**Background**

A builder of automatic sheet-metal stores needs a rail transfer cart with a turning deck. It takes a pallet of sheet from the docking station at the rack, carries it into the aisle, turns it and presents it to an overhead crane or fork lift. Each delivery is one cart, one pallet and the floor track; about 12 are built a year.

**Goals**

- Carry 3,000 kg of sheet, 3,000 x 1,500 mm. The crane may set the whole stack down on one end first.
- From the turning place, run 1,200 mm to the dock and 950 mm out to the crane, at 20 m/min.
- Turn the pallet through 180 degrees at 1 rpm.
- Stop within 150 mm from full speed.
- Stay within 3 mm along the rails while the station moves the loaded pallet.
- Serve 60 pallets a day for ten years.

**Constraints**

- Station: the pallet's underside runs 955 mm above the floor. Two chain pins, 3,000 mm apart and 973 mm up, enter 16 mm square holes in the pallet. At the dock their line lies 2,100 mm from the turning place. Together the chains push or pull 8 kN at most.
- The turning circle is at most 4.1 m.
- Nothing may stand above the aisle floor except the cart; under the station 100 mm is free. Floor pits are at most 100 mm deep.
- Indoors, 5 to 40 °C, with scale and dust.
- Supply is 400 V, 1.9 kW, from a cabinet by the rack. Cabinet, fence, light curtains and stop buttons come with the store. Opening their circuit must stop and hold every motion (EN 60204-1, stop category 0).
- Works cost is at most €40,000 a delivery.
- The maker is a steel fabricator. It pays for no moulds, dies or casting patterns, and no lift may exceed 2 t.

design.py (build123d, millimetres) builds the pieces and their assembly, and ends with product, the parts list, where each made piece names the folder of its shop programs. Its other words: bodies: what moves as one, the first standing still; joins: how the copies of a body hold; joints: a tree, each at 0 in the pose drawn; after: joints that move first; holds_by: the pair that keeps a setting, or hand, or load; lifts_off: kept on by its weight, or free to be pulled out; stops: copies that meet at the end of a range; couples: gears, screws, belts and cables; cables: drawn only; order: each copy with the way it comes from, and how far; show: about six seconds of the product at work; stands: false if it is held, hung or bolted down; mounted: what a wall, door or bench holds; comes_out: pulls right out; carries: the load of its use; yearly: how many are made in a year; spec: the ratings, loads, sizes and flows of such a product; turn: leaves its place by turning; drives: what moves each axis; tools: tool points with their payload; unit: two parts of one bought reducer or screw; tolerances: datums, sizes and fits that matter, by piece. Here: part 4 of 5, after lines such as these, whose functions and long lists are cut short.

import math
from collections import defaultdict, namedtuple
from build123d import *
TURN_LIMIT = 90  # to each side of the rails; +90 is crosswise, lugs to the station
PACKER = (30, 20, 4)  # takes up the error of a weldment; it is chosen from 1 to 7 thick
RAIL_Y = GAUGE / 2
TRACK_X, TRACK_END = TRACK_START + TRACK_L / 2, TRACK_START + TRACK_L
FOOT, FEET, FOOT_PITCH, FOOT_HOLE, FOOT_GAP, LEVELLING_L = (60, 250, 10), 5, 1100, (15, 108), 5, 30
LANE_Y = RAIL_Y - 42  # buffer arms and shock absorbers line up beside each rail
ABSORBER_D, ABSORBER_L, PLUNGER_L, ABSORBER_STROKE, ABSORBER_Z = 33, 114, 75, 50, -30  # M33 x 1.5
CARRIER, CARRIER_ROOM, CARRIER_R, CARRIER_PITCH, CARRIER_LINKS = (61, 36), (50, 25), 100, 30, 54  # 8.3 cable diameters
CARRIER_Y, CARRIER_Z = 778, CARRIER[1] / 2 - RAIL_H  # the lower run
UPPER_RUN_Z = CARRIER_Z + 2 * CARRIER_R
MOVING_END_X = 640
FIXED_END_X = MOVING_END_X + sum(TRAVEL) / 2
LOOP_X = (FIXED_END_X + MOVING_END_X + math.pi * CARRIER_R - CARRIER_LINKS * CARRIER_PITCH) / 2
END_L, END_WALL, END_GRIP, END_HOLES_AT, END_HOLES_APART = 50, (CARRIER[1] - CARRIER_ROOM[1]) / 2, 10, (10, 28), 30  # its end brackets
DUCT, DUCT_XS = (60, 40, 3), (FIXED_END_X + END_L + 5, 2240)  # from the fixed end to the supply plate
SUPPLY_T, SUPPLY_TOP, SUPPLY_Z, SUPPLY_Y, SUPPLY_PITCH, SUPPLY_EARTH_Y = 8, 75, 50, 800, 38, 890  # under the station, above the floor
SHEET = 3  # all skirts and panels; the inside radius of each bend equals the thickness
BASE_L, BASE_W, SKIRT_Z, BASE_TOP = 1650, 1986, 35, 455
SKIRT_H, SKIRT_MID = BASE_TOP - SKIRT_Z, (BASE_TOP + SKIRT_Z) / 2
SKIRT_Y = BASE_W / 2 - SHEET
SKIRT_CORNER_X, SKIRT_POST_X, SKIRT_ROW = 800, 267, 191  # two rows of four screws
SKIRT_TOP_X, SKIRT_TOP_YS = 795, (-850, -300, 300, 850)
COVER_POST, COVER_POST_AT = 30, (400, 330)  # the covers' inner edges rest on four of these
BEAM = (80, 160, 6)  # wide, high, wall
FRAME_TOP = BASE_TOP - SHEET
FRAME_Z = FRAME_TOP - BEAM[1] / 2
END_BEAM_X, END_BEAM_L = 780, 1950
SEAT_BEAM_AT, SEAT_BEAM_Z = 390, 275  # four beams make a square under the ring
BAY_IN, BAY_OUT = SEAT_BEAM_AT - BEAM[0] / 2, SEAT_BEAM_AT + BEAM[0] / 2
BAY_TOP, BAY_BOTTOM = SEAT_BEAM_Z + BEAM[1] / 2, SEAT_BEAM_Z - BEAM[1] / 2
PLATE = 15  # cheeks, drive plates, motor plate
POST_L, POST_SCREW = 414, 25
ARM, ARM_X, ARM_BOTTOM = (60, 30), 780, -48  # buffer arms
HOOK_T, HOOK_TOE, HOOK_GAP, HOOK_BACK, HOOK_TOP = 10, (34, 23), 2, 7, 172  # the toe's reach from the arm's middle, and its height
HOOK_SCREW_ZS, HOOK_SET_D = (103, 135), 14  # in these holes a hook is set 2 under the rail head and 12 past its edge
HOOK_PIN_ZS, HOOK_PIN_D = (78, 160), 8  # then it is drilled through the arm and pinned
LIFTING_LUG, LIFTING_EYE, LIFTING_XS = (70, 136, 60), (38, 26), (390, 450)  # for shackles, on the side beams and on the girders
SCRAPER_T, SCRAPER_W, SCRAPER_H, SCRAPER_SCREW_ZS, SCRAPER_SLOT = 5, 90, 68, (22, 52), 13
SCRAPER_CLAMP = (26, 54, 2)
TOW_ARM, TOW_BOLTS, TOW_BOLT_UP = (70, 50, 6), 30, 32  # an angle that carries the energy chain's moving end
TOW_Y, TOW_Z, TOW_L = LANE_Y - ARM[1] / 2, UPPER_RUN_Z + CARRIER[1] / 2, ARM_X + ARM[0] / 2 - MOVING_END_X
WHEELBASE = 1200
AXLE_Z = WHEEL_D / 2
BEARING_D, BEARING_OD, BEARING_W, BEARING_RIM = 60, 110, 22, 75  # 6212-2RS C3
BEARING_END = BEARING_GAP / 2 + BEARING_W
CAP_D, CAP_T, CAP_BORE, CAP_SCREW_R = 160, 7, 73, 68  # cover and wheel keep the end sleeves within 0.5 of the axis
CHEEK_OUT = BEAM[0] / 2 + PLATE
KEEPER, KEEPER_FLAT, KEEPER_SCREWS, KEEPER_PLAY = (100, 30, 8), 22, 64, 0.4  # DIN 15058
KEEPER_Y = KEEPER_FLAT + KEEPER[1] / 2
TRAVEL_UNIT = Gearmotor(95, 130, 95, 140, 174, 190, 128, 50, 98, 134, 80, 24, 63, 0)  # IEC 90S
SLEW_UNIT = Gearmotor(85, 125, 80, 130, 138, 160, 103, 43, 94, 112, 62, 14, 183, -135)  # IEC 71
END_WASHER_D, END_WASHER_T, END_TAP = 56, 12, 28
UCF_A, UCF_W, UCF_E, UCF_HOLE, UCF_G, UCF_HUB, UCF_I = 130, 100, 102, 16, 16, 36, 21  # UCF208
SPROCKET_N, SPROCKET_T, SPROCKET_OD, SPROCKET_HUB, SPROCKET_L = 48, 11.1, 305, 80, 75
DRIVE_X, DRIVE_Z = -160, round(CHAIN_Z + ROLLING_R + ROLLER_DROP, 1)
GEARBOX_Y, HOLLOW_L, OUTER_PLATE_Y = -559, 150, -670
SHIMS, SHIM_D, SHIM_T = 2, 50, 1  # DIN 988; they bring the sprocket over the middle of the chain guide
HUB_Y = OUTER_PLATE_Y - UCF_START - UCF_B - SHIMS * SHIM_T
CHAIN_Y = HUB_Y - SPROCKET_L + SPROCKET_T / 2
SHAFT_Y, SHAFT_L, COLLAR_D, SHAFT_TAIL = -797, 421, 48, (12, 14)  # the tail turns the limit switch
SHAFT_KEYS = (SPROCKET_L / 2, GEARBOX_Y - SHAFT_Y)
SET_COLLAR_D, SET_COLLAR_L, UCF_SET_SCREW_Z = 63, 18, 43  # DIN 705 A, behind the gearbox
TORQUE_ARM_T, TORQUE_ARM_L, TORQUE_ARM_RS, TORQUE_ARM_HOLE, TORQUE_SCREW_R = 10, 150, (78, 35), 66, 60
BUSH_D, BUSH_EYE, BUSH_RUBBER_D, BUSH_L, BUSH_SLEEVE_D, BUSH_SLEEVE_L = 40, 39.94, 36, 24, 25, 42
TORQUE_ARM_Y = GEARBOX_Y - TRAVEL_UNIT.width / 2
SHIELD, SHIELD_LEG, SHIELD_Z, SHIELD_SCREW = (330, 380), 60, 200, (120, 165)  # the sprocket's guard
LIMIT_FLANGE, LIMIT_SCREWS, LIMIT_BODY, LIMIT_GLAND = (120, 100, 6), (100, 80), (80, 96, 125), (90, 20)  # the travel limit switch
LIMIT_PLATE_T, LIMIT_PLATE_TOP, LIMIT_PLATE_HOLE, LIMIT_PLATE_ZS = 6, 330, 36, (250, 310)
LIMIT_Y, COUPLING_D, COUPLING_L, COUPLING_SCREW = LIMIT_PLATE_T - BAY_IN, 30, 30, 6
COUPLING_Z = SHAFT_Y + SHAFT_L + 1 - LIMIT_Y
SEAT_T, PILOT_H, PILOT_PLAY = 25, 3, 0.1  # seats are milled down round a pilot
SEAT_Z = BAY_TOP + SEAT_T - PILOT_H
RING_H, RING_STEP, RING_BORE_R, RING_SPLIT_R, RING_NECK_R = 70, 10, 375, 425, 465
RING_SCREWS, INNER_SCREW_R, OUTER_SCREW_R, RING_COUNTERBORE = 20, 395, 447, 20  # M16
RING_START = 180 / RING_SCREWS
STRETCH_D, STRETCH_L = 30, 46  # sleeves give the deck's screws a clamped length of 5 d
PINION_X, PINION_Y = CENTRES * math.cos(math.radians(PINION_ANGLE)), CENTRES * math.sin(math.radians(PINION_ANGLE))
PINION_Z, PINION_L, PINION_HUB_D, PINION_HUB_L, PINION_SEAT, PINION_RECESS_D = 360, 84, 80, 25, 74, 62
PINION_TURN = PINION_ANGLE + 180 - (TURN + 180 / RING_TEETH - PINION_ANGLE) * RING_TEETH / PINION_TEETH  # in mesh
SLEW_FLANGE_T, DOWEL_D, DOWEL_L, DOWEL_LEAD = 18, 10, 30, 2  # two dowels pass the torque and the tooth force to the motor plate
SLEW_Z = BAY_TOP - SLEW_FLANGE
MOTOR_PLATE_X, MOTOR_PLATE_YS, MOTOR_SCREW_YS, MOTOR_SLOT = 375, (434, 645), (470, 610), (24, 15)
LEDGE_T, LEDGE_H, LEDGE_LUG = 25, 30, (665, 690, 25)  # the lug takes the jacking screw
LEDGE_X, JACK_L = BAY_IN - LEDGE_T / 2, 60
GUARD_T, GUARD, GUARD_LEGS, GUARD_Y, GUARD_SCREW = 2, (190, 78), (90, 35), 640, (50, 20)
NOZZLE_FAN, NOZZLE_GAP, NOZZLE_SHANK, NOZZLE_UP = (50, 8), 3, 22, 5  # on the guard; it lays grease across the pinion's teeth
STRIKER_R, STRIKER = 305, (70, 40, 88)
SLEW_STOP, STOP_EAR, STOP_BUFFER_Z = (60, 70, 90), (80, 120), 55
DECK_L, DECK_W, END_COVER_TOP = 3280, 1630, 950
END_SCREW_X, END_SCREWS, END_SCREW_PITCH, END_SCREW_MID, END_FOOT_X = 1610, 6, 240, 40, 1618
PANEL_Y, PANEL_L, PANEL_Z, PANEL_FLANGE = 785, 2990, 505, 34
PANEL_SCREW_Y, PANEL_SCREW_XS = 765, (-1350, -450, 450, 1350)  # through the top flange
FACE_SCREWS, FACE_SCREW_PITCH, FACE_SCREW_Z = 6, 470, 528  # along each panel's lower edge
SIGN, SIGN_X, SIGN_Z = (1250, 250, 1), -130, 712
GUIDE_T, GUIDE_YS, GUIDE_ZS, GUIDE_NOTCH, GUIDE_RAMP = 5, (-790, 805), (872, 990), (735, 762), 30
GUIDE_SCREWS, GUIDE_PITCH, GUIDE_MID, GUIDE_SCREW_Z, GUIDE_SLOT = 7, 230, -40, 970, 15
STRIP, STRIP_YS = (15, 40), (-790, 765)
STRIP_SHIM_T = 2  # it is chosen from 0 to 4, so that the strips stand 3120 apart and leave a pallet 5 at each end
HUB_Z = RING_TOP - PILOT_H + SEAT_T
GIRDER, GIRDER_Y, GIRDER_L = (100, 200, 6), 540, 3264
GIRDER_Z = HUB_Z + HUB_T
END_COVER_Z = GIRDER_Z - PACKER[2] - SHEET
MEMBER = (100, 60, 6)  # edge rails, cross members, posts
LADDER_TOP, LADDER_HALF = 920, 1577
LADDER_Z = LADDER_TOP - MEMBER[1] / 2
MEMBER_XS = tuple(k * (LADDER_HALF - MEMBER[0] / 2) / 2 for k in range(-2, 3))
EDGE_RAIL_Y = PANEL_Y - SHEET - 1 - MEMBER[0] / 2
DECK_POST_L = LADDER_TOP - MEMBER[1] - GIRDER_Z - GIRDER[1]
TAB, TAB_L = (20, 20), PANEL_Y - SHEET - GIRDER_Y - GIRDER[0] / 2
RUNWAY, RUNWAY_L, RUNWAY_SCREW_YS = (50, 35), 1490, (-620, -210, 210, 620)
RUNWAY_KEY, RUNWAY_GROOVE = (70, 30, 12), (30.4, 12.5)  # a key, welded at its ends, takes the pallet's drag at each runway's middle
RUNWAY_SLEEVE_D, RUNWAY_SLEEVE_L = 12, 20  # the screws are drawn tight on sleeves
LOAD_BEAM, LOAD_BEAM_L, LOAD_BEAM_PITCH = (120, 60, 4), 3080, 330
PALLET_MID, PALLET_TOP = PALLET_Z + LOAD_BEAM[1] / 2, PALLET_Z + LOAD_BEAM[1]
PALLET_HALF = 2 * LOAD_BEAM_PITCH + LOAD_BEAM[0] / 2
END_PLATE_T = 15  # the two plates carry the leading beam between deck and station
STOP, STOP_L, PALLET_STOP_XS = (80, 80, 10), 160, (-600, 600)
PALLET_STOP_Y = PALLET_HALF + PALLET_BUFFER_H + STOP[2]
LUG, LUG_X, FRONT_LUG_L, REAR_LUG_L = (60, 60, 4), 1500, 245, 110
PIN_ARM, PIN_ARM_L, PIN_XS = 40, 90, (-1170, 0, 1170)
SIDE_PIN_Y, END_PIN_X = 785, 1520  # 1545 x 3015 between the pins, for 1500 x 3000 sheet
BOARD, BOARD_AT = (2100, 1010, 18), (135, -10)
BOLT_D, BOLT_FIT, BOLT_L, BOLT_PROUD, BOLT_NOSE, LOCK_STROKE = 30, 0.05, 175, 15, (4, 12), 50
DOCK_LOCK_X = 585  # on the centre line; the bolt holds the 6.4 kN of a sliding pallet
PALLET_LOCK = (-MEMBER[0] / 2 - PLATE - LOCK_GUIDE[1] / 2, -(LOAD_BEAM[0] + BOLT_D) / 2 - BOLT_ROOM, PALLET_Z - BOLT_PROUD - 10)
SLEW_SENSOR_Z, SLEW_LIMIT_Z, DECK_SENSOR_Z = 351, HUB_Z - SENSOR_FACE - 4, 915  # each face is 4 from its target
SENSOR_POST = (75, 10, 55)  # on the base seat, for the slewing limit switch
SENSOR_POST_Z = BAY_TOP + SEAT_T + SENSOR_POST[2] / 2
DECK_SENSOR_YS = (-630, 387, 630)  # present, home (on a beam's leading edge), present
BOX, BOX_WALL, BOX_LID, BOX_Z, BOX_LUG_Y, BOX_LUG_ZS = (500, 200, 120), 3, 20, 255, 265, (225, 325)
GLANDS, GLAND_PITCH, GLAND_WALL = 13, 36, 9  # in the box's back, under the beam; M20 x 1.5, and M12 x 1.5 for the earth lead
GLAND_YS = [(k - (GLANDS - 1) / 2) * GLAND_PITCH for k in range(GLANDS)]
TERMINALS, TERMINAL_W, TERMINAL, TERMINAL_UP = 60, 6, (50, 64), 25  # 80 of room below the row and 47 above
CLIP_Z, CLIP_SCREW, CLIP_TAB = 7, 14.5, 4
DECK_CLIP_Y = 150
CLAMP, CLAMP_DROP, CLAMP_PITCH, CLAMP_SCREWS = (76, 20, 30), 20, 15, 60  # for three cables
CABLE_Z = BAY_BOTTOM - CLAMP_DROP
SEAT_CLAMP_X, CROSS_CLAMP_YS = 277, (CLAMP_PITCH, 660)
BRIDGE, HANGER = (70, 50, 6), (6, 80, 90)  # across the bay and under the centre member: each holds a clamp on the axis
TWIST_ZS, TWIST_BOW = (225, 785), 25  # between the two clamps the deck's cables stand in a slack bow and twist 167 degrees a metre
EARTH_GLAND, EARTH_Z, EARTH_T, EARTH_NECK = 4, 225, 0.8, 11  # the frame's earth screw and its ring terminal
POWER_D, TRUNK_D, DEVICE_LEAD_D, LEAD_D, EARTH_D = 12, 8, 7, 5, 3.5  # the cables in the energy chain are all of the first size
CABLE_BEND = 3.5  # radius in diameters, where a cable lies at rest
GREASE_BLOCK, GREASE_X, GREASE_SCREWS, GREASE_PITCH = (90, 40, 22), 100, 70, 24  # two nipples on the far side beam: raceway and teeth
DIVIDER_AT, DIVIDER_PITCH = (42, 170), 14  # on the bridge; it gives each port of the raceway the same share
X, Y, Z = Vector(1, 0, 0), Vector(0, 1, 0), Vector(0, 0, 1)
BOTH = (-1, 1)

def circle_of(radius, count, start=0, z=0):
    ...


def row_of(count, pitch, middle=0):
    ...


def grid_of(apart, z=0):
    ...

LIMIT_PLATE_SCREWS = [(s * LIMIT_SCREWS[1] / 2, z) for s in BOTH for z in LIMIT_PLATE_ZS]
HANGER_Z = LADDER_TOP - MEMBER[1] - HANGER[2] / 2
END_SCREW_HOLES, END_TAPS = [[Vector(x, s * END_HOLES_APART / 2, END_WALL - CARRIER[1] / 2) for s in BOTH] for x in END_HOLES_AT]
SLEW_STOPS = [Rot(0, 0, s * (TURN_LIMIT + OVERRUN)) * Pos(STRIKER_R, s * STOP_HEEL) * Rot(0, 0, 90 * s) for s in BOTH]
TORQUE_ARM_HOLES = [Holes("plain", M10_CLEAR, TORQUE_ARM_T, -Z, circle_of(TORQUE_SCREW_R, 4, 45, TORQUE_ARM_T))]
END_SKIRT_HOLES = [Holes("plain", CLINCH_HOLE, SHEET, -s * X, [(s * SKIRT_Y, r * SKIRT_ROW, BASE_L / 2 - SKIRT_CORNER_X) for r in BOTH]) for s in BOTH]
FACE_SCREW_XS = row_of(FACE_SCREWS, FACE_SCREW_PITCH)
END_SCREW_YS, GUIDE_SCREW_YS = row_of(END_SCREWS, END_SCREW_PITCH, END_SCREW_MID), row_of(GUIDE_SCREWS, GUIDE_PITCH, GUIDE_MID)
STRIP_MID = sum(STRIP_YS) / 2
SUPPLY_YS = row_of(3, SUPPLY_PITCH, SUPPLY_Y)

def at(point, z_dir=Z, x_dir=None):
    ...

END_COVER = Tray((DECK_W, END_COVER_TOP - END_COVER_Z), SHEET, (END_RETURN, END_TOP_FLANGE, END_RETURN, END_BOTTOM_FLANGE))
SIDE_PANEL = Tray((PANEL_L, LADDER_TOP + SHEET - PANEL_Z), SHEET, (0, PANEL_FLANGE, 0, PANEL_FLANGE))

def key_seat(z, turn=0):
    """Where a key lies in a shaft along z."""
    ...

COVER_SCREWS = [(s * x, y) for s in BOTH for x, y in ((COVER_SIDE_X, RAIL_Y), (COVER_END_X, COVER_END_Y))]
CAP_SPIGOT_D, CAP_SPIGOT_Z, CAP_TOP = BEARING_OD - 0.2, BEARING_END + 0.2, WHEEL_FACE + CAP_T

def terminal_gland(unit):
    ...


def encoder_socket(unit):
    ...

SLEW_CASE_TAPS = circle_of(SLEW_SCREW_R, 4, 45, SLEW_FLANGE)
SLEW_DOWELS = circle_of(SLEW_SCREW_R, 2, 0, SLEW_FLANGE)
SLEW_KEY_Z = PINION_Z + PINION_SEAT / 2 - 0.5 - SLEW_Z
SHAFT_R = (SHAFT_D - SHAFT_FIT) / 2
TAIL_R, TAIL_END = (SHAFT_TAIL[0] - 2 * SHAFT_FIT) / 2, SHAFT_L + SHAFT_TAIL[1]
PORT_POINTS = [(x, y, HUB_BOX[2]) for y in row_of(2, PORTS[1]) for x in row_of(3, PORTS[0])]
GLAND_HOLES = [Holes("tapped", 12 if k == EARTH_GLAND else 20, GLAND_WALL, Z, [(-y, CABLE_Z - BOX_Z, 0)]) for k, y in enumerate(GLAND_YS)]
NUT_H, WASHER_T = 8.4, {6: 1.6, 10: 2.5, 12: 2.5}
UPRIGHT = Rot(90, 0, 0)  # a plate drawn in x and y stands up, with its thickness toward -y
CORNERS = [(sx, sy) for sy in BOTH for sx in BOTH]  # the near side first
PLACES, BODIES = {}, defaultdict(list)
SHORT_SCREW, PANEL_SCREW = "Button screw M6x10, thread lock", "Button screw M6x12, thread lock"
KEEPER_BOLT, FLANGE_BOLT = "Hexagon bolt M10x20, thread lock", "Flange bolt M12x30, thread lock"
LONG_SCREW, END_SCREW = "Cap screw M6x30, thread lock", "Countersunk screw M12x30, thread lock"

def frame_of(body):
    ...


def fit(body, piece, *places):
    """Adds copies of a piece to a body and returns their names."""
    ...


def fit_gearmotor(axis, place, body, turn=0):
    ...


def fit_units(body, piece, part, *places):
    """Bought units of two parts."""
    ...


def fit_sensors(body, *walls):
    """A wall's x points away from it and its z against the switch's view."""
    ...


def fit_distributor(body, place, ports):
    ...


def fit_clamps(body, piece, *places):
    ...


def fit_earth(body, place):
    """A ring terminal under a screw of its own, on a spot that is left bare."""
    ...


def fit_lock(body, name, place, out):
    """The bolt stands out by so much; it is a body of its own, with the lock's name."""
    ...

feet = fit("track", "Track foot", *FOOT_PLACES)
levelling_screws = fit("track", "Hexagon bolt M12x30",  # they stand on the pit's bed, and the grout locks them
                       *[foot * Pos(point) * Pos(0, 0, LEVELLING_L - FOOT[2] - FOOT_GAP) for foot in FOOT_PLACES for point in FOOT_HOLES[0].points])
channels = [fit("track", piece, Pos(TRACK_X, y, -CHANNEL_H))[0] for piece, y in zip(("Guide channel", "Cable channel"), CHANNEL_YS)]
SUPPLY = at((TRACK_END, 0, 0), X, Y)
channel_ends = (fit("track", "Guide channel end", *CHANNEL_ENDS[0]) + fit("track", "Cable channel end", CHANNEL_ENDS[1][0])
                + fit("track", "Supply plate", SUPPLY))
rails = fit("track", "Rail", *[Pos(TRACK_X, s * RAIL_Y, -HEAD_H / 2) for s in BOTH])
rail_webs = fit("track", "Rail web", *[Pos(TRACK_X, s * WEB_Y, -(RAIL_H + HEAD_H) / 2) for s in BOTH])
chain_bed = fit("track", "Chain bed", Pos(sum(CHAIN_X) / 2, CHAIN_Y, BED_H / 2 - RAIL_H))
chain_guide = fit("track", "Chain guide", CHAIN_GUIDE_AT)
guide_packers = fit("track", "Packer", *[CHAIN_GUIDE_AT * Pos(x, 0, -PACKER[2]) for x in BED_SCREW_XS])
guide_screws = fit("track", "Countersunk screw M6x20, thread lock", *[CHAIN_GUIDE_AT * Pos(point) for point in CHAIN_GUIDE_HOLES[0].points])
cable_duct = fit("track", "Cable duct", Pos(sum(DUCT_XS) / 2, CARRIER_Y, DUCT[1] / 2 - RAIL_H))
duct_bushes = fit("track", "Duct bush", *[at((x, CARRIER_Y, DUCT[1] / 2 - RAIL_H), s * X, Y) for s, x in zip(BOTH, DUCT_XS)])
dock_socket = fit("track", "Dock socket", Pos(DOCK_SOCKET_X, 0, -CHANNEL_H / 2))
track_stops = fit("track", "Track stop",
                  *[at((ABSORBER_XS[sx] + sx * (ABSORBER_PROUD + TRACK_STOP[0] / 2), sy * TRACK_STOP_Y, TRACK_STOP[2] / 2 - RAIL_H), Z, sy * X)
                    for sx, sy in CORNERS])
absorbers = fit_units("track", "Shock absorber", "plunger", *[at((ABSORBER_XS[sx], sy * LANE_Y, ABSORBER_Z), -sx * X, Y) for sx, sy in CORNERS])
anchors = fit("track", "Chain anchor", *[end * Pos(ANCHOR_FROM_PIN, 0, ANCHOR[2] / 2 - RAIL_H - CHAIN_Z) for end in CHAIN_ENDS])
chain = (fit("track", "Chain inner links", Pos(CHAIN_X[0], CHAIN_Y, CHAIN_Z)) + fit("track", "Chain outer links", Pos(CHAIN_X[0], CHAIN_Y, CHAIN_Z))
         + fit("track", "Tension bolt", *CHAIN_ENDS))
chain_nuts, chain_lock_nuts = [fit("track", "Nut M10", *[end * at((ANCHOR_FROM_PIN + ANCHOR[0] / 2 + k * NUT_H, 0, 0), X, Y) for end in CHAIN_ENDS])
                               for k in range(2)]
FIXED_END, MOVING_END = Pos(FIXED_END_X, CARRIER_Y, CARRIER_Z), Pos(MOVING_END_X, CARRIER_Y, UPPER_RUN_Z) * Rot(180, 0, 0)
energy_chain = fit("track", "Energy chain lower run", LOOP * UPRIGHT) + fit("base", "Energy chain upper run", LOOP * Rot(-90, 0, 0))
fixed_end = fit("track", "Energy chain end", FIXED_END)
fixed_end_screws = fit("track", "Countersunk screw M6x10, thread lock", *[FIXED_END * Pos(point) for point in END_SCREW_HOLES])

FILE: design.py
connectors = [fit("track", piece, SUPPLY * Pos(y, SUPPLY_Z, SUPPLY_T))[0] for piece, y in zip(("Power connector", "Slew connector", "Signal connector"), SUPPLY_YS)]
track_earth = fit_earth("track", at((TRACK_END, SUPPLY_EARTH_Y, SUPPLY_Z), -X, -Y))

# ---------------------------------------------------------------- base frame
side_beams = fit("base", "Side beam", *[Pos(0, s * RAIL_Y, FRAME_Z) for s in BOTH])
end_beams = fit("base", "End beam", *[Pos(s * END_BEAM_X, 0, FRAME_Z) * Rot(0, 0, 90 * s) for s in BOTH])
bay_beams = (fit("base", "Service beam", Pos(-SEAT_BEAM_AT, 0, SEAT_BEAM_Z) * Rot(0, 0, -90))
             + fit("base", "Cross beam", Pos(SEAT_BEAM_AT, 0, SEAT_BEAM_Z) * Rot(0, 0, 90)))
seat_beams = fit("base", "Seat beam", *[Rot(0, 0, turn) * Pos(0, -SEAT_BEAM_AT, SEAT_BEAM_Z) for turn in (0, 180)])
inner_cheeks, outer_cheeks = [fit("base", piece,
                                  *[at((sx * WHEELBASE / 2, sy * (RAIL_Y + side * (CHEEK_OUT - PLATE / 2)), AXLE_Z), -sx * Y, sx * X) for sx, sy in CORNERS])
                              for piece, side in (("Inner cheek", -1), ("Outer cheek", 1))]
drive_plates = fit("base", "Drive plate", *[Pos(0, y) * UPRIGHT for y in (OUTER_PLATE_Y + PLATE, -BAY_OUT)])
motor_ledges = fit("base", "Motor ledge", *[at((s * LEDGE_X, 0, BAY_TOP), X, Y) for s in BOTH])
base_seat = fit("base", "Base seat", Pos(0, 0, BAY_TOP))
skirt_posts = fit("base", "Skirt post", *[at((sx * (SKIRT_POST_X - POST_SCREW), sy * SKIRT_Y, SKIRT_MID), sx * sy * Z, -sy * Y) for sx, sy in CORNERS])
ARMS = [Pos(sx * ARM_X, sy * LANE_Y) * Rot(0, 0, 90 - 90 * sx) for sx, sy in CORNERS]
arms = [fit("base", "Tow post" if corner == (1, 1) else "Buffer arm", place)[0] for corner, place in zip(CORNERS, ARMS)]
base_lugs = fit("base", "Lifting lug", *[at((sx * LIFTING_XS[0], sy * (RAIL_Y + BEAM[0] / 2), FRAME_Z), X, sy * Y) for sx, sy in CORNERS])
sensor_post = fit("base", "Sensor post", Pos(-BAY_IN - SENSOR_POST[1] / 2, 0, SENSOR_POST_Z) * Rot(0, 0, -90))
BRIDGE_AT = at((CLAMP_DROP, 0, BAY_BOTTOM), -Y, X)
cable_bridge = fit("base", "Cable bridge", BRIDGE_AT)
dock_lock = fit_lock("base", "dock lock", at((DOCK_LOCK_X, 0, SKIRT_Z), -Z, X), 0)
cover_posts = fit("base", "Cover post", *[Pos(sx * COVER_POST_AT[0], sy * COVER_POST_AT[1], (FRAME_TOP + BAY_TOP) / 2) for sx, sy in CORNERS])
STOPS = [Pos(0, 0, BAY_TOP + SEAT_T) * stop for stop in SLEW_STOPS]
slew_stops = fit("base", "Slew stop", *[stop * Pos(SLEW_STOP[0] / 2, 0, SLEW_STOP[2] / 2) for stop in STOPS])

scrapers, scraper_clamps = [fit("base", piece, *[at((sx * (ARM_X + ARM[0] / 2 + middle), sy * LANE_Y, 0), sy * X, sy * Y) for sx, sy in CORNERS])
                            for piece, middle in (("Scraper", SCRAPER_T / 2), ("Scraper clamp", SCRAPER_T + SCRAPER_CLAMP[2] / 2))]
scraper_screws = fit("base", "Button screw M6x16, thread lock",
                     *[arm * at((ARM[0] / 2 + SCRAPER_T + SCRAPER_CLAMP[2], 0, z), X) for arm in ARMS for z in SCRAPER_SCREW_ZS])
hooks = fit("base", "Rail hook", *[at((sx * (ARM_X - (ARM[0] + HOOK_T) / 2), sy * LANE_Y, 0), sy * X, sy * Y) for sx, sy in CORNERS])
HOOK_SEATS = [arm * at((ARM[0] / 2, 0, z), X) for arm in ARMS for z in HOOK_SCREW_ZS]
hook_washers = fit("base", "Large washer M10", *HOOK_SEATS)
hook_screws = fit("base", "Hexagon bolt M10x75, thread lock", *[seat * Pos(0, 0, WASHER_T[10]) for seat in HOOK_SEATS])
hook_pins = fit("base", "Hook pin", *[arm * at((-HOOK_T / 2, 0, z), X, Z) for arm in ARMS for z in HOOK_PIN_ZS])
tow_arm = fit("base", "Tow arm", at((MOVING_END_X + TOW_L / 2, TOW_Y, TOW_Z), -X, -Y))
tow_bolts = fit("base", KEEPER_BOLT, *[at((ARM_X + s * TOW_BOLTS / 2, TOW_Y - TOW_ARM[2], TOW_Z + TOW_BOLT_UP), -Y) for s in BOTH])
moving_end = fit("base", "Energy chain end", MOVING_END)
moving_end_screws = fit("base", PANEL_SCREW, *[MOVING_END * at(point - (END_WALL + TOW_ARM[2]) * Z, -Z) for point in END_TAPS])

# ---------------------------------------------------------------- wheels
WHEELS = [at((sx * WHEELBASE / 2, sy * RAIL_Y, AXLE_Z), sy * Y, -sy * X) for sx, sy in CORNERS]
WheelSet = namedtuple("WheelSet", "body wheel outer_rings inner_rings spacers sleeves cover screws axle keeper bolts")


def fit_wheel(body, piece, place):
    bearings = [place * Pos(0, 0, s * (BEARING_END - BEARING_W / 2)) for s in BOTH]
    return WheelSet(body, fit(body, piece, place), fit(body, "Wheel bearing outer ring", *bearings), fit("base", "Wheel bearing inner ring", *bearings),
                    fit(body, "Outer spacer", place) + fit("base", "Inner spacer", place),
                    fit("base", "Wheel sleeve", *[place * at((0, 0, s * BEARING_END), s * Z) for s in BOTH]), fit(body, "Wheel cover", place),
                    fit(body, "Countersunk screw M8x20, thread lock", *[place * Pos(p) for p in circle_of(CAP_SCREW_R, 3, 90, CAP_TOP)]),
                    fit("base", "Axle", place), fit("base", "Keeper", place * Pos(0, KEEPER_Y, CHEEK_OUT)),
                    fit("base", KEEPER_BOLT, *[place * Pos(s * KEEPER_SCREWS / 2, KEEPER_Y, CHEEK_OUT + KEEPER[2]) for s in BOTH]))


wheel_sets = [fit_wheel(f"wheel {k + 1}", "Flanged wheel" if sy < 0 else "Plain wheel", WHEELS[k]) for k, (sx, sy) in enumerate(CORNERS)]


# ---------------------------------------------------------------- travel drive
def on_shaft(y, side=1):
    return at((DRIVE_X, y, DRIVE_Z), side * Y, -Z)


TRAVEL_DRIVE = Pos(DRIVE_X, GEARBOX_Y, DRIVE_Z) * UPRIGHT
travel_gearmotor = fit_gearmotor("Travel", TRAVEL_DRIVE, "drive shaft")
TORQUE_ARM = Pos(DRIVE_X, TORQUE_ARM_Y, DRIVE_Z) * UPRIGHT
torque_arm = fit("base", "Torque arm", TORQUE_ARM)
torque_screws = fit("base", "Cap screw M10x25, 10.9, thread lock", *[TORQUE_ARM * Pos(p) for p in TORQUE_ARM_HOLES[0].points])
BUSH = TORQUE_ARM * Pos(0, TORQUE_ARM_L, TORQUE_ARM_T / 2)
torque_bush = [fit("base", piece, BUSH)[0] for piece in ("Torque bush", "Torque bush rubber", "Torque bush sleeve")]
torque_bolt = fit("base", "Hexagon bolt M16x80", BUSH * Pos(0, 0, BUSH_SLEEVE_L / 2 + PLATE))
torque_nut = fit("base", "Lock nut M16", BUSH * at((0, 0, -BUSH_SLEEVE_L / 2), -Z))
drive_shaft = fit("drive shaft", "Drive shaft", on_shaft(SHAFT_Y))
shaft_keys = fit("drive shaft", "Key", *[on_shaft(SHAFT_Y) * key_seat(z) for z in SHAFT_KEYS])
SET_COLLAR = on_shaft(GEARBOX_Y + HOLLOW_L / 2)
set_collar = fit("drive shaft", "Set collar", SET_COLLAR)
set_screws = fit("drive shaft", "Set screw M10x12, thread lock", SET_COLLAR * at((SHAFT_R + 12, 0, SET_COLLAR_L / 2), X))
UNITS = [on_shaft(OUTER_PLATE_Y, -1) * Rot(0, 0, -90), on_shaft(-BAY_OUT) * Rot(0, 0, 90)]  # the grease nipples point along the rails
bearing_units = [fit("base", "Flanged bearing housing", place) + fit("base", "Flanged bearing outer ring",
                                                                     place) + fit("drive shaft", "Flanged bearing inner ring", place) for place in UNITS]
unit_bolts = fit("base", FLANGE_BOLT, *[place * Pos(a * UCF_E / 2, b * UCF_E / 2, UCF_G) for place in UNITS for a, b in CORNERS])
set_screws += fit("drive shaft", "Set screw M8x8, thread lock", *[place * at((SHAFT_R + 8, 0, UCF_SET_SCREW_Z), X) for place in UNITS])
shims = fit("drive shaft", "Shim ring", *[on_shaft(HUB_Y + k * SHIM_T) for k in range(SHIMS)])
sprocket = fit("drive shaft", "Sprocket", on_shaft(CHAIN_Y))
SHAFT_END = on_shaft(HUB_Y - SPROCKET_L, -1)
shaft_washer, shaft_screw = fit("drive shaft", "End washer", SHAFT_END), fit("drive shaft", END_SCREW, SHAFT_END * Pos(0, 0, END_WASHER_T))
LIMIT = at((DRIVE_X, LIMIT_Y, DRIVE_Z), Y, -X)
limit_plate = fit("base", "Limit switch plate", LIMIT * Pos(0, 0, -LIMIT_PLATE_T))
limit_plate_screws = fit("base", PANEL_SCREW, *[LIMIT * Pos(x, z - DRIVE_Z) for x, z in LIMIT_PLATE_SCREWS])
limit_switch = fit("base", "Limit switch", LIMIT) + fit("drive shaft", "Limit switch shaft", LIMIT)
limit_screws = fit("base", PANEL_SCREW, *[LIMIT * Pos(point) for point in grid_of(LIMIT_SCREWS, LIMIT_FLANGE[2])])
coupling_screw = fit("drive shaft", "Set screw M6x10, thread lock", LIMIT * at((0, -TAIL_R - 10, COUPLING_Z + COUPLING_SCREW), -Y))
SHIELD_AT = at((DRIVE_X, BEAM[0] / 2 - RAIL_Y, SHIELD_Z), Y, -X)
sprocket_guard = fit("base", "Sprocket guard", SHIELD_AT)
shield_screws = fit("base", SHORT_SCREW, *[SHIELD_AT * Pos(s * SHIELD_SCREW[0], SHIELD_SCREW[1], GUARD_T) for s in BOTH])

# ---------------------------------------------------------------- slewing ring and its drive
RING = Pos(0, 0, SEAT_Z)
slewing_ring = [fit(body, f"Slewing ring {part}", RING)[0]
                for body, part in (("base", "inner"), ("base", "balls"), ("base", "lower seal"), ("deck", "gear"), ("deck", "upper seal"))]
inner_ring_screws = fit("base", "Cap screw M16x70, 10.9, thread lock",
                        *[RING * Pos(p) for p in circle_of(INNER_SCREW_R, RING_SCREWS, RING_START, RING_H - RING_COUNTERBORE)])
STRETCH_PLACES = [Pos(p) for p in circle_of(OUTER_SCREW_R, RING_SCREWS, RING_START, GIRDER_Z)]  # the paint is masked under them
stretch_sleeves = fit("deck", "Stretch sleeve", *STRETCH_PLACES)
outer_ring_screws = fit("deck", "Cap screw M16x110, 10.9, thread lock", *[place * Pos(0, 0, STRETCH_L) for place in STRETCH_PLACES])
SLEW_DRIVE = Pos(PINION_X, PINION_Y, SLEW_Z)
slew_gearmotor = fit_gearmotor("Slew", SLEW_DRIVE, "pinion", PINION_TURN)
MOTOR_PLATE_TOP = BAY_TOP + PLATE
motor_plate = fit("base", "Motor plate", Pos(0, 0, BAY_TOP))
gearbox_screws = fit("base", "Cap screw M10x30, 10.9, thread lock", *[SLEW_DRIVE * Pos(p) * Pos(0, 0, PLATE) for p in SLEW_CASE_TAPS])
gearbox_dowels = fit("base", "Dowel pin", *[SLEW_DRIVE * Pos(p) * Pos(0, 0, PLATE - DOWEL_L) for p in SLEW_DOWELS])
motor_plate_bolts = fit("base", FLANGE_BOLT, *[Pos(s * LEDGE_X, y, MOTOR_PLATE_TOP) for s in BOTH for y in MOTOR_SCREW_YS])
jack_screws = fit("base", "Hexagon bolt M10x60", *[at((s * LEDGE_X, MOTOR_PLATE_YS[1] + JACK_L, BAY_TOP + PLATE / 2), Y) for s in BOTH])
jack_nuts = fit("base", "Nut M10", *[at((s * LEDGE_X, LEDGE_LUG[1], BAY_TOP + PLATE / 2), Y) for s in BOTH])
PINION = Pos(PINION_X, PINION_Y, PINION_Z) * Rot(0, 0, PINION_TURN)
pinion = fit("pinion", "Pinion", PINION)
pinion_key = fit("pinion", "Key", SLEW_DRIVE * key_seat(SLEW_KEY_Z, PINION_TURN))
pinion_washer = fit("pinion", "End washer", PINION * Pos(0, 0, PINION_SEAT))
pinion_screw = fit("pinion", END_SCREW, PINION * Pos(0, 0, PINION_SEAT + END_WASHER_T))
pinion_guard = fit("base", "Pinion guard", Pos(PINION_X, GUARD_Y, MOTOR_PLATE_TOP + GUARD[1] / 2) * UPRIGHT)
guard_screws = fit("base", PANEL_SCREW, *[Pos(PINION_X + s * GUARD_SCREW[0], GUARD_Y - GUARD_SCREW[1], MOTOR_PLATE_TOP + GUARD_T) for s in BOTH])
NOZZLE = at((PINION_X, GUARD_Y - GUARD_T, MOTOR_PLATE_TOP + GUARD[1] / 2 + NOZZLE_UP), Y, Z)
grease_nozzle, nozzle_nut = fit("base", "Grease nozzle", NOZZLE), fit("base", "Nut M10", NOZZLE * Pos(0, 0, GUARD_T))
slew_buffers = fit_units("base", "Slew buffer", "stud", *[stop * at((0, 0, STOP_BUFFER_Z), -X) for stop in STOPS])

# ---------------------------------------------------------------- base: sensors, wiring, lubrication
slew_sensors = fit_sensors("base", *[Rot(0, 0, turn) * at((BAY_IN, 0, z), -Z, -X)
                                     for turn, z in ((180, SLEW_LIMIT_Z), (TURN_LIMIT, SLEW_SENSOR_Z), (0, SLEW_SENSOR_Z), (-TURN_LIMIT, SLEW_SENSOR_Z))])
base_distributor = fit_distributor("base", at((-BAY_IN, 0, SEAT_BEAM_Z), X, -Y), [PORT_POINTS[1], *PORT_POINTS[3:]])
encoder_sockets = fit("base", "Cable socket", *[place * at(encoder_socket(unit), -Z) for place, unit in ((TRAVEL_DRIVE, TRAVEL_UNIT), (SLEW_DRIVE, SLEW_UNIT))])
JUNCTION = at((-BAY_OUT, 0, BOX_Z), -X, -Y)
junction_box = [fit("base", piece, JUNCTION)[0] for piece in ("Junction box", "Junction box lid", "Terminal row")]
box_screws = fit("base", PANEL_SCREW, *[JUNCTION * Pos(s * BOX_LUG_Y, z - BOX_Z, BOX_WALL) for s in BOTH for z in BOX_LUG_ZS])
glands = [fit("base", "Cable gland" if holes.d == 20 else "Earth gland", JUNCTION * at(holes.points[0], -Z, X))[0] for holes in GLAND_HOLES]
cable_clamps = fit_clamps("base", "Cable clamp", at((-SEAT_CLAMP_X, SEAT_BEAM_AT, BAY_BOTTOM), -Z, X), at((SEAT_BEAM_AT, CROSS_CLAMP_YS[1], BAY_BOTTOM), -Z, Y))
lead_clamps = fit_clamps("base", "Lead clamp", *[at((SEAT_CLAMP_X, s * SEAT_BEAM_AT, BAY_BOTTOM), -Z, X) for s in BOTH],
                         at((SEAT_BEAM_AT, CROSS_CLAMP_YS[0], BAY_BOTTOM), -Z, Y), at((CLAMP_DROP, 0, TWIST_ZS[0]), -X, Y))
base_earth = fit_earth("base", at((-BAY_IN, GLAND_YS[EARTH_GLAND], EARTH_Z), X, -Z))
GREASE = at((GREASE_X, RAIL_Y + BEAM[0] / 2, FRAME_Z), Y, -X)
DIVIDER = at((CLAMP_DROP + DIVIDER_AT[0], DIVIDER_AT[1], BAY_BOTTOM + BRIDGE[2]), Z, Y)
grease_blocks = fit("base", "Grease block", GREASE) + fit("base", "Grease divider", DIVIDER)
grease_screws = fit("base", LONG_SCREW, *[place * Pos(s * GREASE_SCREWS / 2, 0, GREASE_BLOCK[2]) for place in (GREASE, DIVIDER) for s in BOTH])

# ---------------------------------------------------------------- base: skin
END_SKIRTS = [at((s * BASE_L / 2, 0, SKIRT_MID), -s * X, -s * Y) for s in BOTH]
end_skirts = fit("base", "End skirt", *END_SKIRTS)
clinch_nuts = [fit("base", "Clinch nut M6", *[skirt * at(Vector(p) + SHEET * holes.way, holes.way) for holes in END_SKIRT_HOLES for p in holes.points])
               for skirt in END_SKIRTS]
side_skirts = [fit("base", piece, at((0, s * SKIRT_Y, SKIRT_MID), s * Y, X))[0] for piece, s in zip(("Side skirt", "Far skirt"), BOTH)]
top_covers = fit("base", "Top cover", *[Pos(0, 0, FRAME_TOP) * Rot(0, 0, turn) for turn in (0, 180)])
end_skirt_screws = fit("base", PANEL_SCREW, *[Pos(s * SKIRT_TOP_X, y, BASE_TOP) for s in BOTH for y in SKIRT_TOP_YS])
side_skirt_screws = fit("base", PANEL_SCREW, *[at((sx * x, sy * BASE_W / 2, SKIRT_MID + row * SKIRT_ROW), sy * Y)
                                                        for sx, sy in CORNERS for x in (SKIRT_POST_X, SKIRT_CORNER_X) for row in BOTH])
top_cover_screws = fit("base", PANEL_SCREW, *[Pos(x, s * y, BASE_TOP) for s in BOTH for x, y in COVER_SCREWS])

# ---------------------------------------------------------------- deck
GIRDER_MID, GIRDER_TOP = GIRDER_Z + GIRDER[1] / 2, GIRDER_Z + GIRDER[1]
ACROSS = Rot(0, 0, -90)
deck_seat = fit("deck", "Deck seat", Pos(0, 0, HUB_Z) * Rot(180, 0, 0))
hub_plate = fit("deck", "Hub plate", Pos(0, 0, HUB_Z))
girders = fit("deck", "Girder", *[Pos(0, s * GIRDER_Y, GIRDER_MID) for s in BOTH])
hub_beams = fit("deck", "Hub beam", *[Pos(s * GIRDER_Y, 0, GIRDER_MID) * ACROSS for s in BOTH])
deck_posts = [fit("deck", "Deck post", *[at((x, s * GIRDER_Y, GIRDER_TOP + DECK_POST_L / 2), s * Y, Z) for x in MEMBER_XS]) for s in BOTH]
members = [fit("deck", "Cross member" if x else "Centre member", Pos(x, 0, LADDER_Z) * ACROSS)[0] for x in MEMBER_XS]
edge_rails = fit("deck", "Edge rail", *[Rot(0, 0, turn) * Pos(0, EDGE_RAIL_Y, LADDER_Z) for turn in (180, 0)])
panel_tabs = [fit("deck", "Panel tab", *[Pos(x, s * (PANEL_Y - SHEET - TAB_L / 2), FACE_SCREW_Z) * Rot(0, 0, 90 * s) for x in FACE_SCREW_XS]) for s in BOTH]
deck_lugs = fit("deck", "Lifting lug", *[at((sx * LIFTING_XS[1], sy * (GIRDER_Y + GIRDER[0] / 2), GIRDER_MID), X, sy * Y) for sx, sy in CORNERS])
pallet_lock = fit_lock("deck", "pallet lock", at(PALLET_LOCK, Z, Y), LOCK_STROKE)
guide_plates = fit("deck", "Guide plate", *[at((s * (LADDER_HALF + GUIDE_T / 2), 0, 0), X, Y) for s in BOTH])
cover_ledges = fit("deck", "Cover ledge", *[at((s * (LADDER_HALF + GUIDE_T), 0, END_COVER_TOP - SHEET), s * Y, s * X) for s in BOTH])
strip_shims = fit("deck", "Strip shim", *[at((s * (LADDER_HALF - STRIP_SHIM_T / 2), 0, GUIDE_SCREW_Z), X, Y) for s in BOTH])
guide_strips = fit("deck", "Guide strip", *[at((s * (LADDER_HALF - STRIP_SHIM_T - STRIP[0] / 2), STRIP_MID, GUIDE_SCREW_Z), -s * Z, Y) for s in BOTH])
strip_screws = fit("deck", "Button screw M6x20", *[at((s * (LADDER_HALF + GUIDE_T), y, GUIDE_SCREW_Z), s * X) for s in BOTH for y in GUIDE_SCREW_YS])
runway_keys = fit("deck", "Runway key", *[Pos(x, 0, LADDER_TOP + RUNWAY_KEY[2] / 2) for x in MEMBER_XS])
runways = fit("deck", "Runway", *[Pos(x, 0, LADDER_TOP) * ACROSS for x in MEMBER_XS])
RUNWAY_SEATS = [Pos(x, y, LADDER_TOP + RUNWAY_SLEEVE_L) for x in MEMBER_XS for y in RUNWAY_SCREW_YS]
runway_sleeves = fit("deck", "Runway sleeve", *[seat * Pos(0, 0, -RUNWAY_SLEEVE_L) for seat in RUNWAY_SEATS])
runway_washers = fit("deck", "Large washer M6", *RUNWAY_SEATS)
runway_screws = fit("deck", LONG_SCREW, *[seat * Pos(0, 0, WASHER_T[6]) for seat in RUNWAY_SEATS])

pallet_stops = fit("deck", "Pallet stop", *[Pos(x, PALLET_STOP_Y, LADDER_TOP) * ACROSS for x in PALLET_STOP_XS])
pallet_buffers = fit_units("deck", "Pallet buffer", "nut", *[at((x, PALLET_STOP_Y - STOP[2], LADDER_TOP + STOP_BUFFER_Z), -Y) for x in PALLET_STOP_XS])
buffer_bolts = fit("deck", KEEPER_BOLT, *[at((x, PALLET_STOP_Y, LADDER_TOP + STOP_BUFFER_Z), Y) for x in PALLET_STOP_XS])
striker = fit("deck", "Striker", Pos(STRIKER_R, 0, HUB_Z - STRIKER[2] / 2))
deck_sensors = fit_sensors("deck", *[at((MEMBER[0] / 2, y, DECK_SENSOR_Z), -Z, X) for y in DECK_SENSOR_YS])
deck_distributor = fit_distributor("deck", at((MEMBER[0] / 2, 0, LADDER_Z), X, Y), PORT_POINTS[:3])
DECK_CLIP = at((MEMBER[0] / 2, DECK_CLIP_Y, LADDER_Z), X, Z)
deck_clip, deck_clip_screw = fit("deck", "Cable clip", DECK_CLIP), fit("deck", PANEL_SCREW, DECK_CLIP * Pos(CLIP_SCREW, 0, CLIP_TAB))
cable_hanger = fit("deck", "Cable hanger", Pos(-CLAMP_DROP - HANGER[0] / 2, 0, HANGER_Z))
deck_clamp = fit_clamps("deck", "Lead clamp", at((-CLAMP_DROP, 0, TWIST_ZS[1]), X, Y))
side_panels = fit("deck", "Side panel", *[at((0, s * PANEL_Y, PANEL_Z + SIDE_PANEL.size[1] / 2), -s * Y, s * X) for s in BOTH])
panel_screws = fit("deck", PANEL_SCREW, *[Pos(x, s * PANEL_SCREW_Y, LADDER_TOP + SHEET) for s in BOTH for x in PANEL_SCREW_XS],
                   *[at((x, s * PANEL_Y, FACE_SCREW_Z), s * Y) for s in BOTH for x in FACE_SCREW_XS])
end_covers = fit("deck", "End cover", *[at((s * DECK_L / 2, 0, END_COVER_Z + END_COVER.size[1] / 2), -s * X, -s * Y) for s in BOTH])
COVER_FEET = [at((sx * END_FOOT_X, sy * GIRDER_Y, GIRDER_Z), -Z, Y) for sx, sy in CORNERS]
cover_packers = fit("deck", "Packer", *COVER_FEET)
end_cover_screws = (fit("deck", PANEL_SCREW, *[Pos(s * END_SCREW_X, s * y, END_COVER_TOP) for s in BOTH for y in END_SCREW_YS])
                    + fit("deck", "Button screw M6x16, thread lock", *[foot * Pos(0, 0, PACKER[2] + SHEET) for foot in COVER_FEET]))
sign_plate = fit("deck", "Sign plate", at((SIGN_X, -PANEL_Y, SIGN_Z), -Y, X))

# ---------------------------------------------------------------- pallet and load
load_beams = [fit("pallet", "Pin beam" if k % 2 else "Load beam", Pos(0, y, PALLET_MID))[0] for k, y in enumerate(row_of(5, LOAD_BEAM_PITCH))]
end_plates = fit("pallet", "Pallet end plate", *[Pos(s * (LOAD_BEAM_L + END_PLATE_T) / 2, 0, PALLET_MID) * ACROSS for s in BOTH])
front_lugs = fit("pallet", "Front lug", *[Pos(s * LUG_X, -PALLET_HALF - FRONT_LUG_L / 2, PALLET_MID) * ACROSS for s in BOTH])
rear_lugs = fit("pallet", "Rear lug", *[Pos(s * LUG_X, PALLET_HALF + REAR_LUG_L / 2, PALLET_MID) * ACROSS for s in BOTH])
pin_arms = [fit("pallet", "Pin arm", *[Pos(x, s * (PALLET_HALF + PIN_ARM_L / 2), PALLET_TOP - PIN_ARM / 2) * Rot(0, 0, 90 * s) for x in PIN_XS]) for s in BOTH]
END_PINS = [Pos(sx * END_PIN_X, sy * LOAD_BEAM_PITCH, PALLET_TOP) for sx, sy in CORNERS]
pin_bushes = fit("pallet", "Pin bush", *[place * Pos(0, 0, -LOAD_BEAM[1] / 2) for place in END_PINS])
stop_pins = fit("pallet", "Stop pin", *[Pos(x, s * SIDE_PIN_Y, PALLET_TOP) for s in BOTH for x in PIN_XS], *END_PINS)
board = fit("pallet", "Board", Pos(*BOARD_AT, PALLET_TOP + BOARD[2] / 2))


# ================================================================ joins
def joined(how, these, those):
    """Each of these to each of those."""
    return [[a, b, how] for a in these for b in those]


def paired(how, these, those):
    return [[a, b, how] for a, b in zip(these, those)]


def twice(names):
    """One name for each side, spread over the four corners."""
    return [name for name in names for _ in BOTH]


JOINS = [  # all welds are MAG, and are made before painting; rail webs and chain bed have plug welds from below, the rest fillets
    # the fillets under the rail heads have a throat of 3, so that the hooks pass them
    *paired("weld", rails, rail_webs), *paired("weld", rail_webs, channels), *paired("weld", track_stops, twice(channels)), *paired("weld", track_stops, twice(rails)),
    *joined("weld", chain_bed + anchors + feet[:FEET], channels[:1]), *joined("weld", cable_duct + feet[FEET:-1], channels[1:]),
    *paired("weld", channel_ends, twice(channels)), *joined("weld", dock_socket, feet[-1:]),
    *joined("weld", side_beams, end_beams), *joined("weld", seat_beams, bay_beams), *joined("weld", base_seat, seat_beams + bay_beams),
    *paired("weld", inner_cheeks, twice(side_beams)), *paired("weld", outer_cheeks, twice(side_beams)), *paired("weld", inner_cheeks, 2 * bay_beams),
    *joined("weld", drive_plates, bay_beams), *joined("weld", drive_plates[1:], seat_beams[:1]), *paired("weld", motor_ledges, bay_beams),
    *paired("weld", skirt_posts, twice(side_beams)), *paired("weld", arms, 2 * end_beams), *paired("weld", base_lugs, twice(side_beams)),
    *paired("weld", arms, inner_cheeks),  # each arm is clamped against its cheek's nose, and welded on the wheel's side with a throat of 8
    *joined("weld", dock_lock.plate, end_beams[1:] + bay_beams[1:]), *paired("weld", cover_posts, 2 * bay_beams),
    *joined("weld", slew_stops + sensor_post, base_seat), *joined("weld", cable_bridge, seat_beams),
    *paired("press", hook_pins, twice(arms)), *paired("press", hook_pins, twice(hooks)), *joined("press", gearbox_dowels, slew_gearmotor[:1]),
    *[join for lock in (dock_lock, pallet_lock) for join in joined("press", lock.liners, lock.guide) + joined("press", lock.pin, lock.bolt)],
    *[join for w in wheel_sets for join in joined("press", w.outer_rings, w.wheel)], *joined("press", torque_bush[:1], torque_arm),
    *joined("press", duct_bushes, cable_duct),
    *[join for nuts, skirt in zip(clinch_nuts, end_skirts) for join in joined("press", nuts, [skirt])],
    *joined("weld", hub_plate, deck_seat + girders + hub_beams + striker), *joined("weld", girders, hub_beams), *joined("weld", members, edge_rails),
    *[join for k in range(2) for join in joined("weld", deck_posts[k] + panel_tabs[k], [girders[k]]) + paired("weld", deck_posts[k], members)],
    *paired("weld", guide_plates, members[::4]), *paired("weld", guide_plates, cover_ledges), *joined("weld", pallet_stops, edge_rails[1:]),
    *paired("weld", deck_lugs, twice(girders)), *joined("weld", pallet_lock.plate + cable_hanger, members[2:3]), *paired("weld", runway_keys, members),
    *joined("glue", sign_plate, side_panels[:1]),
    *joined("weld", load_beams, end_plates), *joined("weld", front_lugs + pin_arms[0], load_beams[:1]),
    *joined("weld", rear_lugs + pin_arms[1], load_beams[-1:]), *paired("weld", pin_bushes, twice(load_beams[1::2])),
    *paired("rests", stop_pins, pin_arms[0] + pin_arms[1] + pin_bushes), *joined("rests", board, load_beams[1:4]),
]


# ================================================================ order of assembly
def rounded(vector, digits=4):
    return [round(value, digits) + 0.0 for value in vector]


def put(names, way=Z, travel=300):
    """One step: the copies come from one side."""
    return [{"put": list(names), "from": rounded(way), "travel": travel}]


def along_own(names, way=Z, travel=80):
    """Steps that bring each copy in along one of its own axes, as screws come."""
    sides = defaultdict(list)
    for name in names:
        sides[tuple(rounded((PLACES[name] * Pos(way)).position - PLACES[name].position))].append(name)
    return [{"put": these, "from": list(side), "travel": travel} for side, these in sides.items()]


def group(name, steps, way=Z, travel=600):
    return [{"group": name, "steps": steps}, *put([f"@{name}"], way, travel)]


def wheel_steps(w, out):
    rings = list(zip(w.outer_rings, w.inner_rings))
    pack = [*put(w.wheel), *put(w.sleeves[:1], out), *put(rings[0], out), *put(w.spacers, out), *put(rings[1], out), *put(w.sleeves[1:], out),
            *put(w.cover, out), *along_own(w.screws)]
    return [*group(f"{w.body} pack", pack, -Z, 300), *put(w.axle, out, 160), *put(w.keeper, Z, 30), *along_own(w.bolts)]


def unit_steps(units, travel=80):
    """The parts of each bought unit go in together."""
    return [step for unit in units for step in along_own(unit, travel=travel)]


def sensor_steps(sensors):
    return [*along_own(sensors.brackets, X, 150), *along_own(sensors.screws, travel=150), *along_own(sensors.switches, -Z, 150),
            *along_own(sensors.back_nuts, travel=150),
            *along_own(sensors.front_nuts, travel=150), *along_own(sensors.sockets, travel=150)]


def distributor_steps(distributor):
    return [*along_own(distributor.box), *along_own(distributor.screws), *along_own(distributor.plugs)]


def clamp_steps(clamps):
    return [*along_own(clamps.clamps), *along_own(clamps.screws)]


def earth_steps(earth):
    return [*along_own(earth.washer), *unit_steps(earth.terminal), *along_own(earth.screw)]


def lock_steps(lock, name):
    axes = Plane(PLACES[lock.guide[0]])
    guide = [*put(lock.guide), *along_own(lock.liners, -Z)]
    unit = [*put(lock.actuator), *put(lock.bolt, axes.z_dir), *along_own(lock.pin), *group(f"{name} guide", guide, axes.z_dir, 200)]
    return [*along_own(lock.spacer), *group(name, unit, axes.y_dir, 100), *along_own(lock.washers), *along_own(lock.screws + lock.eye_screw)]


def channel_steps(k, *inside):
    """One side of the track is welded on the bench."""
    steps = [*put([channels[k]]), *group(f"rail {k + 1}", [*put([rail_webs[k]]), *put([rails[k]])]), *put(track_stops[2 * k:2 * k + 2]), *inside,
             *put(channel_ends[2 * k:2 * k + 2]), *put(feet[FEET * k:FEET * (k + 1)], -Z)]
    return group(f"track side {k + 1}", steps)


TRACK_STEPS = [*channel_steps(0, *put(chain_bed + anchors)), *channel_steps(1, *put(cable_duct)), *put(guide_packers), *put(chain_guide), *put(guide_screws),
               *group("dock socket", [*put(feet[-1:]), *put(dock_socket)]), *put(levelling_screws), *along_own(duct_bushes[:1]), *put(fixed_end), *put(fixed_end_screws),
               *along_own(connectors + duct_bushes[1:], travel=60), *earth_steps(track_earth),
               {"put": chain, "in_place": "threaded"},  # it is unrolled in its guide, and only its two bolts pass through the anchors
               *along_own(chain_nuts, travel=55), *along_own(chain_lock_nuts, travel=45), *unit_steps(absorbers, ABSORBER_L + 20)]
FRAME_STEPS = [*put(side_beams), *put(end_beams), *put(inner_cheeks + outer_cheeks, -Z), *put(bay_beams, -Z), *put(seat_beams),
               *put(drive_plates + motor_ledges + cable_bridge), *put(base_seat + cover_posts),
               *put(slew_stops + sensor_post + base_lugs), *put(skirt_posts + arms + dock_lock.plate, -Z, 450)]
TRAVEL_STEPS = [*group("travel unit", [*put(travel_gearmotor), *put(torque_arm, -Y), *along_own(torque_screws), *put(torque_bush, -Y)], -Z),
                *group("keyed shaft", [*put(drive_shaft), *put(shaft_keys[1:], -Z)], -Y, 700), *put(set_collar, Y, 150),
                *unit_steps(bearing_units, 130), *along_own(unit_bolts), *put(shims[1:], -Y, 100), *put(shims[:1], -Y, 100), *put(shaft_keys[:1], -Z),
                {"put": sprocket, "path": [[0, -SPROCKET_L - 10, 0], [0, 0, -400]]}, *along_own(shaft_washer), *along_own(shaft_screw), *along_own(set_screws),
                *along_own(torque_bolt, travel=100), *along_own(torque_nut), *put(sprocket_guard, -Z, 400), *along_own(shield_screws),
                *along_own(limit_plate), *along_own(limit_plate_screws), *along_own(limit_switch), *along_own(limit_screws + coupling_screw)]
SLEW_STEPS = [*group("slew unit",
                     [*put(slew_gearmotor), *along_own(gearbox_dowels), *along_own(pinion_key), *put(motor_plate), *along_own(gearbox_screws),
                      *put(pinion), *put(pinion_washer), *put(pinion_screw)]),
              *put(motor_plate_bolts), *along_own(jack_nuts, travel=30), *along_own(jack_screws),
              *group("pinion guard", [*put(pinion_guard), *along_own(grease_nozzle, -Z), *along_own(nozzle_nut)]), *put(guard_screws),
              *unit_steps(slew_buffers)]
WIRING_STEPS = [*sensor_steps(slew_sensors), *distributor_steps(base_distributor), *along_own(encoder_sockets, travel=30),
                *along_own(junction_box + grease_blocks), *along_own(box_screws + grease_screws), *along_own(glands),
                *clamp_steps(cable_clamps), *clamp_steps(lead_clamps), *earth_steps(base_earth)]
BASE_STEPS = [*FRAME_STEPS, *[step for w, (sx, sy) in zip(wheel_sets, CORNERS) for step in wheel_steps(w, sy * Y)], *TRAVEL_STEPS, *SLEW_STEPS,
              *lock_steps(dock_lock, "dock lock"), *WIRING_STEPS,
              *put(slewing_ring), *put(inner_ring_screws), *put(scrapers, -Z), *put(scraper_clamps, -Z), *along_own(scraper_screws)]
ON_TRACK_STEPS = [*[{"put": hooks[2 * k:2 * k + 2], "path": [[0, -12.5 * s, 0], [0, 0, 60], [0, -200 * s, 0]]} for k, s in enumerate(BOTH)],
                  *along_own(hook_washers), *along_own(hook_screws), *along_own(hook_pins),
                  *group("tow arm", [*put(tow_arm), *put(moving_end, -Z), *put(moving_end_screws)], -Y, 200), *along_own(tow_bolts),
                  {"put": energy_chain, "in_place": "threaded"},  # it is drawn in under the cart, and snapped onto its two brackets
                  *put(top_covers), *put(top_cover_screws),
                  *[step for k, s in enumerate(BOTH) for step in group(f"end skirt {k + 1}", [*put([end_skirts[k]]), *along_own(clinch_nuts[k])], s * X, 100)],
                  *put(end_skirt_screws), *along_own(side_skirts), *along_own(side_skirt_screws)]
DECK_STEPS = [*put(hub_plate), *put(deck_seat, -Z), *put(girders), *put(hub_beams), *put(deck_posts[0] + deck_posts[1] + panel_tabs[0] + panel_tabs[1]),
              *put(deck_lugs), *put(members), *put(edge_rails), *put(guide_plates + pallet_stops + pallet_lock.plate + runway_keys), *put(cover_ledges),
              *put(striker + cable_hanger, -Z), *lock_steps(pallet_lock, "pallet lock"), *sensor_steps(deck_sensors), *distributor_steps(deck_distributor),
              *along_own(deck_clip), *along_own(deck_clip_screw), *clamp_steps(deck_clamp),
              *put(runways + strip_shims), *put(runway_sleeves + guide_strips), *put(runway_washers), *put(runway_screws),
              *along_own(strip_screws), *unit_steps(pallet_buffers), *along_own(buffer_bolts), *along_own(side_panels, -Z), *along_own(panel_screws),
              *along_own(end_covers, -Z, 200), *along_own(cover_packers, X, 70), *along_own(end_cover_screws), *along_own(sign_plate)]
PALLET_STEPS = [*put(load_beams), *put(pin_bushes), *put(end_plates), *put(front_lugs + rear_lugs + pin_arms[0] + pin_arms[1])]
ORDER = [*TRACK_STEPS, *group("base", BASE_STEPS), *ON_TRACK_STEPS, *group("deck", DECK_STEPS), *put(stretch_sleeves, travel=500),
         *put(outer_ring_screws, travel=500), *group("pallet", PALLET_STEPS), *put(stop_pins + board)]


# ================================================================ cables
def laid(body, d, *corners, bend=CABLE_BEND):
    """Points and directions along a cable that runs from corner to corner and is bent round each."""
    points = [(frame_of(body) * Pos(corner)).position for corner in corners]
    ways = [(b - a).normalized() for a, b in zip(points, points[1:])]
    through = [(points[0], ways[0])]
    for corner, come, go in zip(points[1:], ways, ways[1:]):
        lead = bend * d * math.tan(math.radians(come.get_angle(go)) / 2)
        through += [(corner - lead * come, come), (corner + lead * go, go)]
    return [[body, rounded(point, 1), rounded(way)] for point, way in through + [(points[-1], ways[-1])]]


def cable(d, finish, *runs):
    return {"d": d, "finish": finish, "through": [point for run in runs for point in run]}


TERMINAL_X, TERMINAL_Z, BAY_X = -BAY_OUT - 55, BOX_Z + TERMINAL_UP - TERMINAL[0] / 2, -260
MOTOR_LANE_X, ENCODER_LANE_X = SEAT_CLAMP_X + CLAMP_PITCH, SEAT_CLAMP_X - CLAMP_PITCH
RISER_X, U_TURN_X = DUCT_XS[1] + 60, MOVING_END_X + END_L + 65  # behind the duct; beside the tow post
DECK_CABLE_Z, SENSOR_LEAD_Z, GREASE_LINE_ZS = 830, 260, (215, 262, 312)


def from_box(gland, x=BAY_X):
    """Down from the terminals, through a gland, and on under the service beam."""
    y = GLAND_YS[gland]
    return (TERMINAL_X, y * TERMINALS * TERMINAL_W / GLANDS / GLAND_PITCH, TERMINAL_Z), (TERMINAL_X, y, CABLE_Z), (x, y, CABLE_Z)


def into(entry, deep):
    """The point so far inside a gland."""
    return (entry * Pos(0, 0, -deep)).position

def track_cable(k, finish):
    """From its connector through duct and energy chain, and back under the cart to the junction box."""
    off = (k - 1) * CLAMP_PITCH
    y, back, loop = CARRIER_Y + off, CROSS_CLAMP_YS[1] - off, LOOP_X - CARRIER_R
    feed = laid("track", POWER_D, (TRACK_END - 10, SUPPLY_YS[k], SUPPLY_Z), (RISER_X, SUPPLY_YS[k], SUPPLY_Z), (RISER_X, y, CARRIER_Z), (FIXED_END_X, y, CARRIER_Z))
    bend = laid("base", POWER_D, (FIXED_END_X, y, CARRIER_Z), (loop, y, CARRIER_Z), (loop, y, UPPER_RUN_Z), (MOVING_END_X, y, UPPER_RUN_Z), bend=CARRIER_R / POWER_D)
    return cable(POWER_D, finish, feed, bend[1:3], bend[4:5],
                 laid("base", POWER_D, (MOVING_END_X, y, UPPER_RUN_Z), (U_TURN_X + off, y, UPPER_RUN_Z), (U_TURN_X + off, back, CABLE_Z),
                      (off - SEAT_CLAMP_X, back, CABLE_Z), *from_box(GLANDS - 1 - k, off - SEAT_CLAMP_X)[::-1]))


def motor_cable(gland, place, unit):
    end = (place * Pos(terminal_gland(unit) - 18 * X)).position
    return cable(POWER_D, "orange rubber",
                 laid("base", POWER_D, *from_box(gland, MOTOR_LANE_X), (MOTOR_LANE_X, math.copysign(BAY_OUT + 50, end.Y), CABLE_Z),
                      (MOTOR_LANE_X, end.Y, end.Z), end))
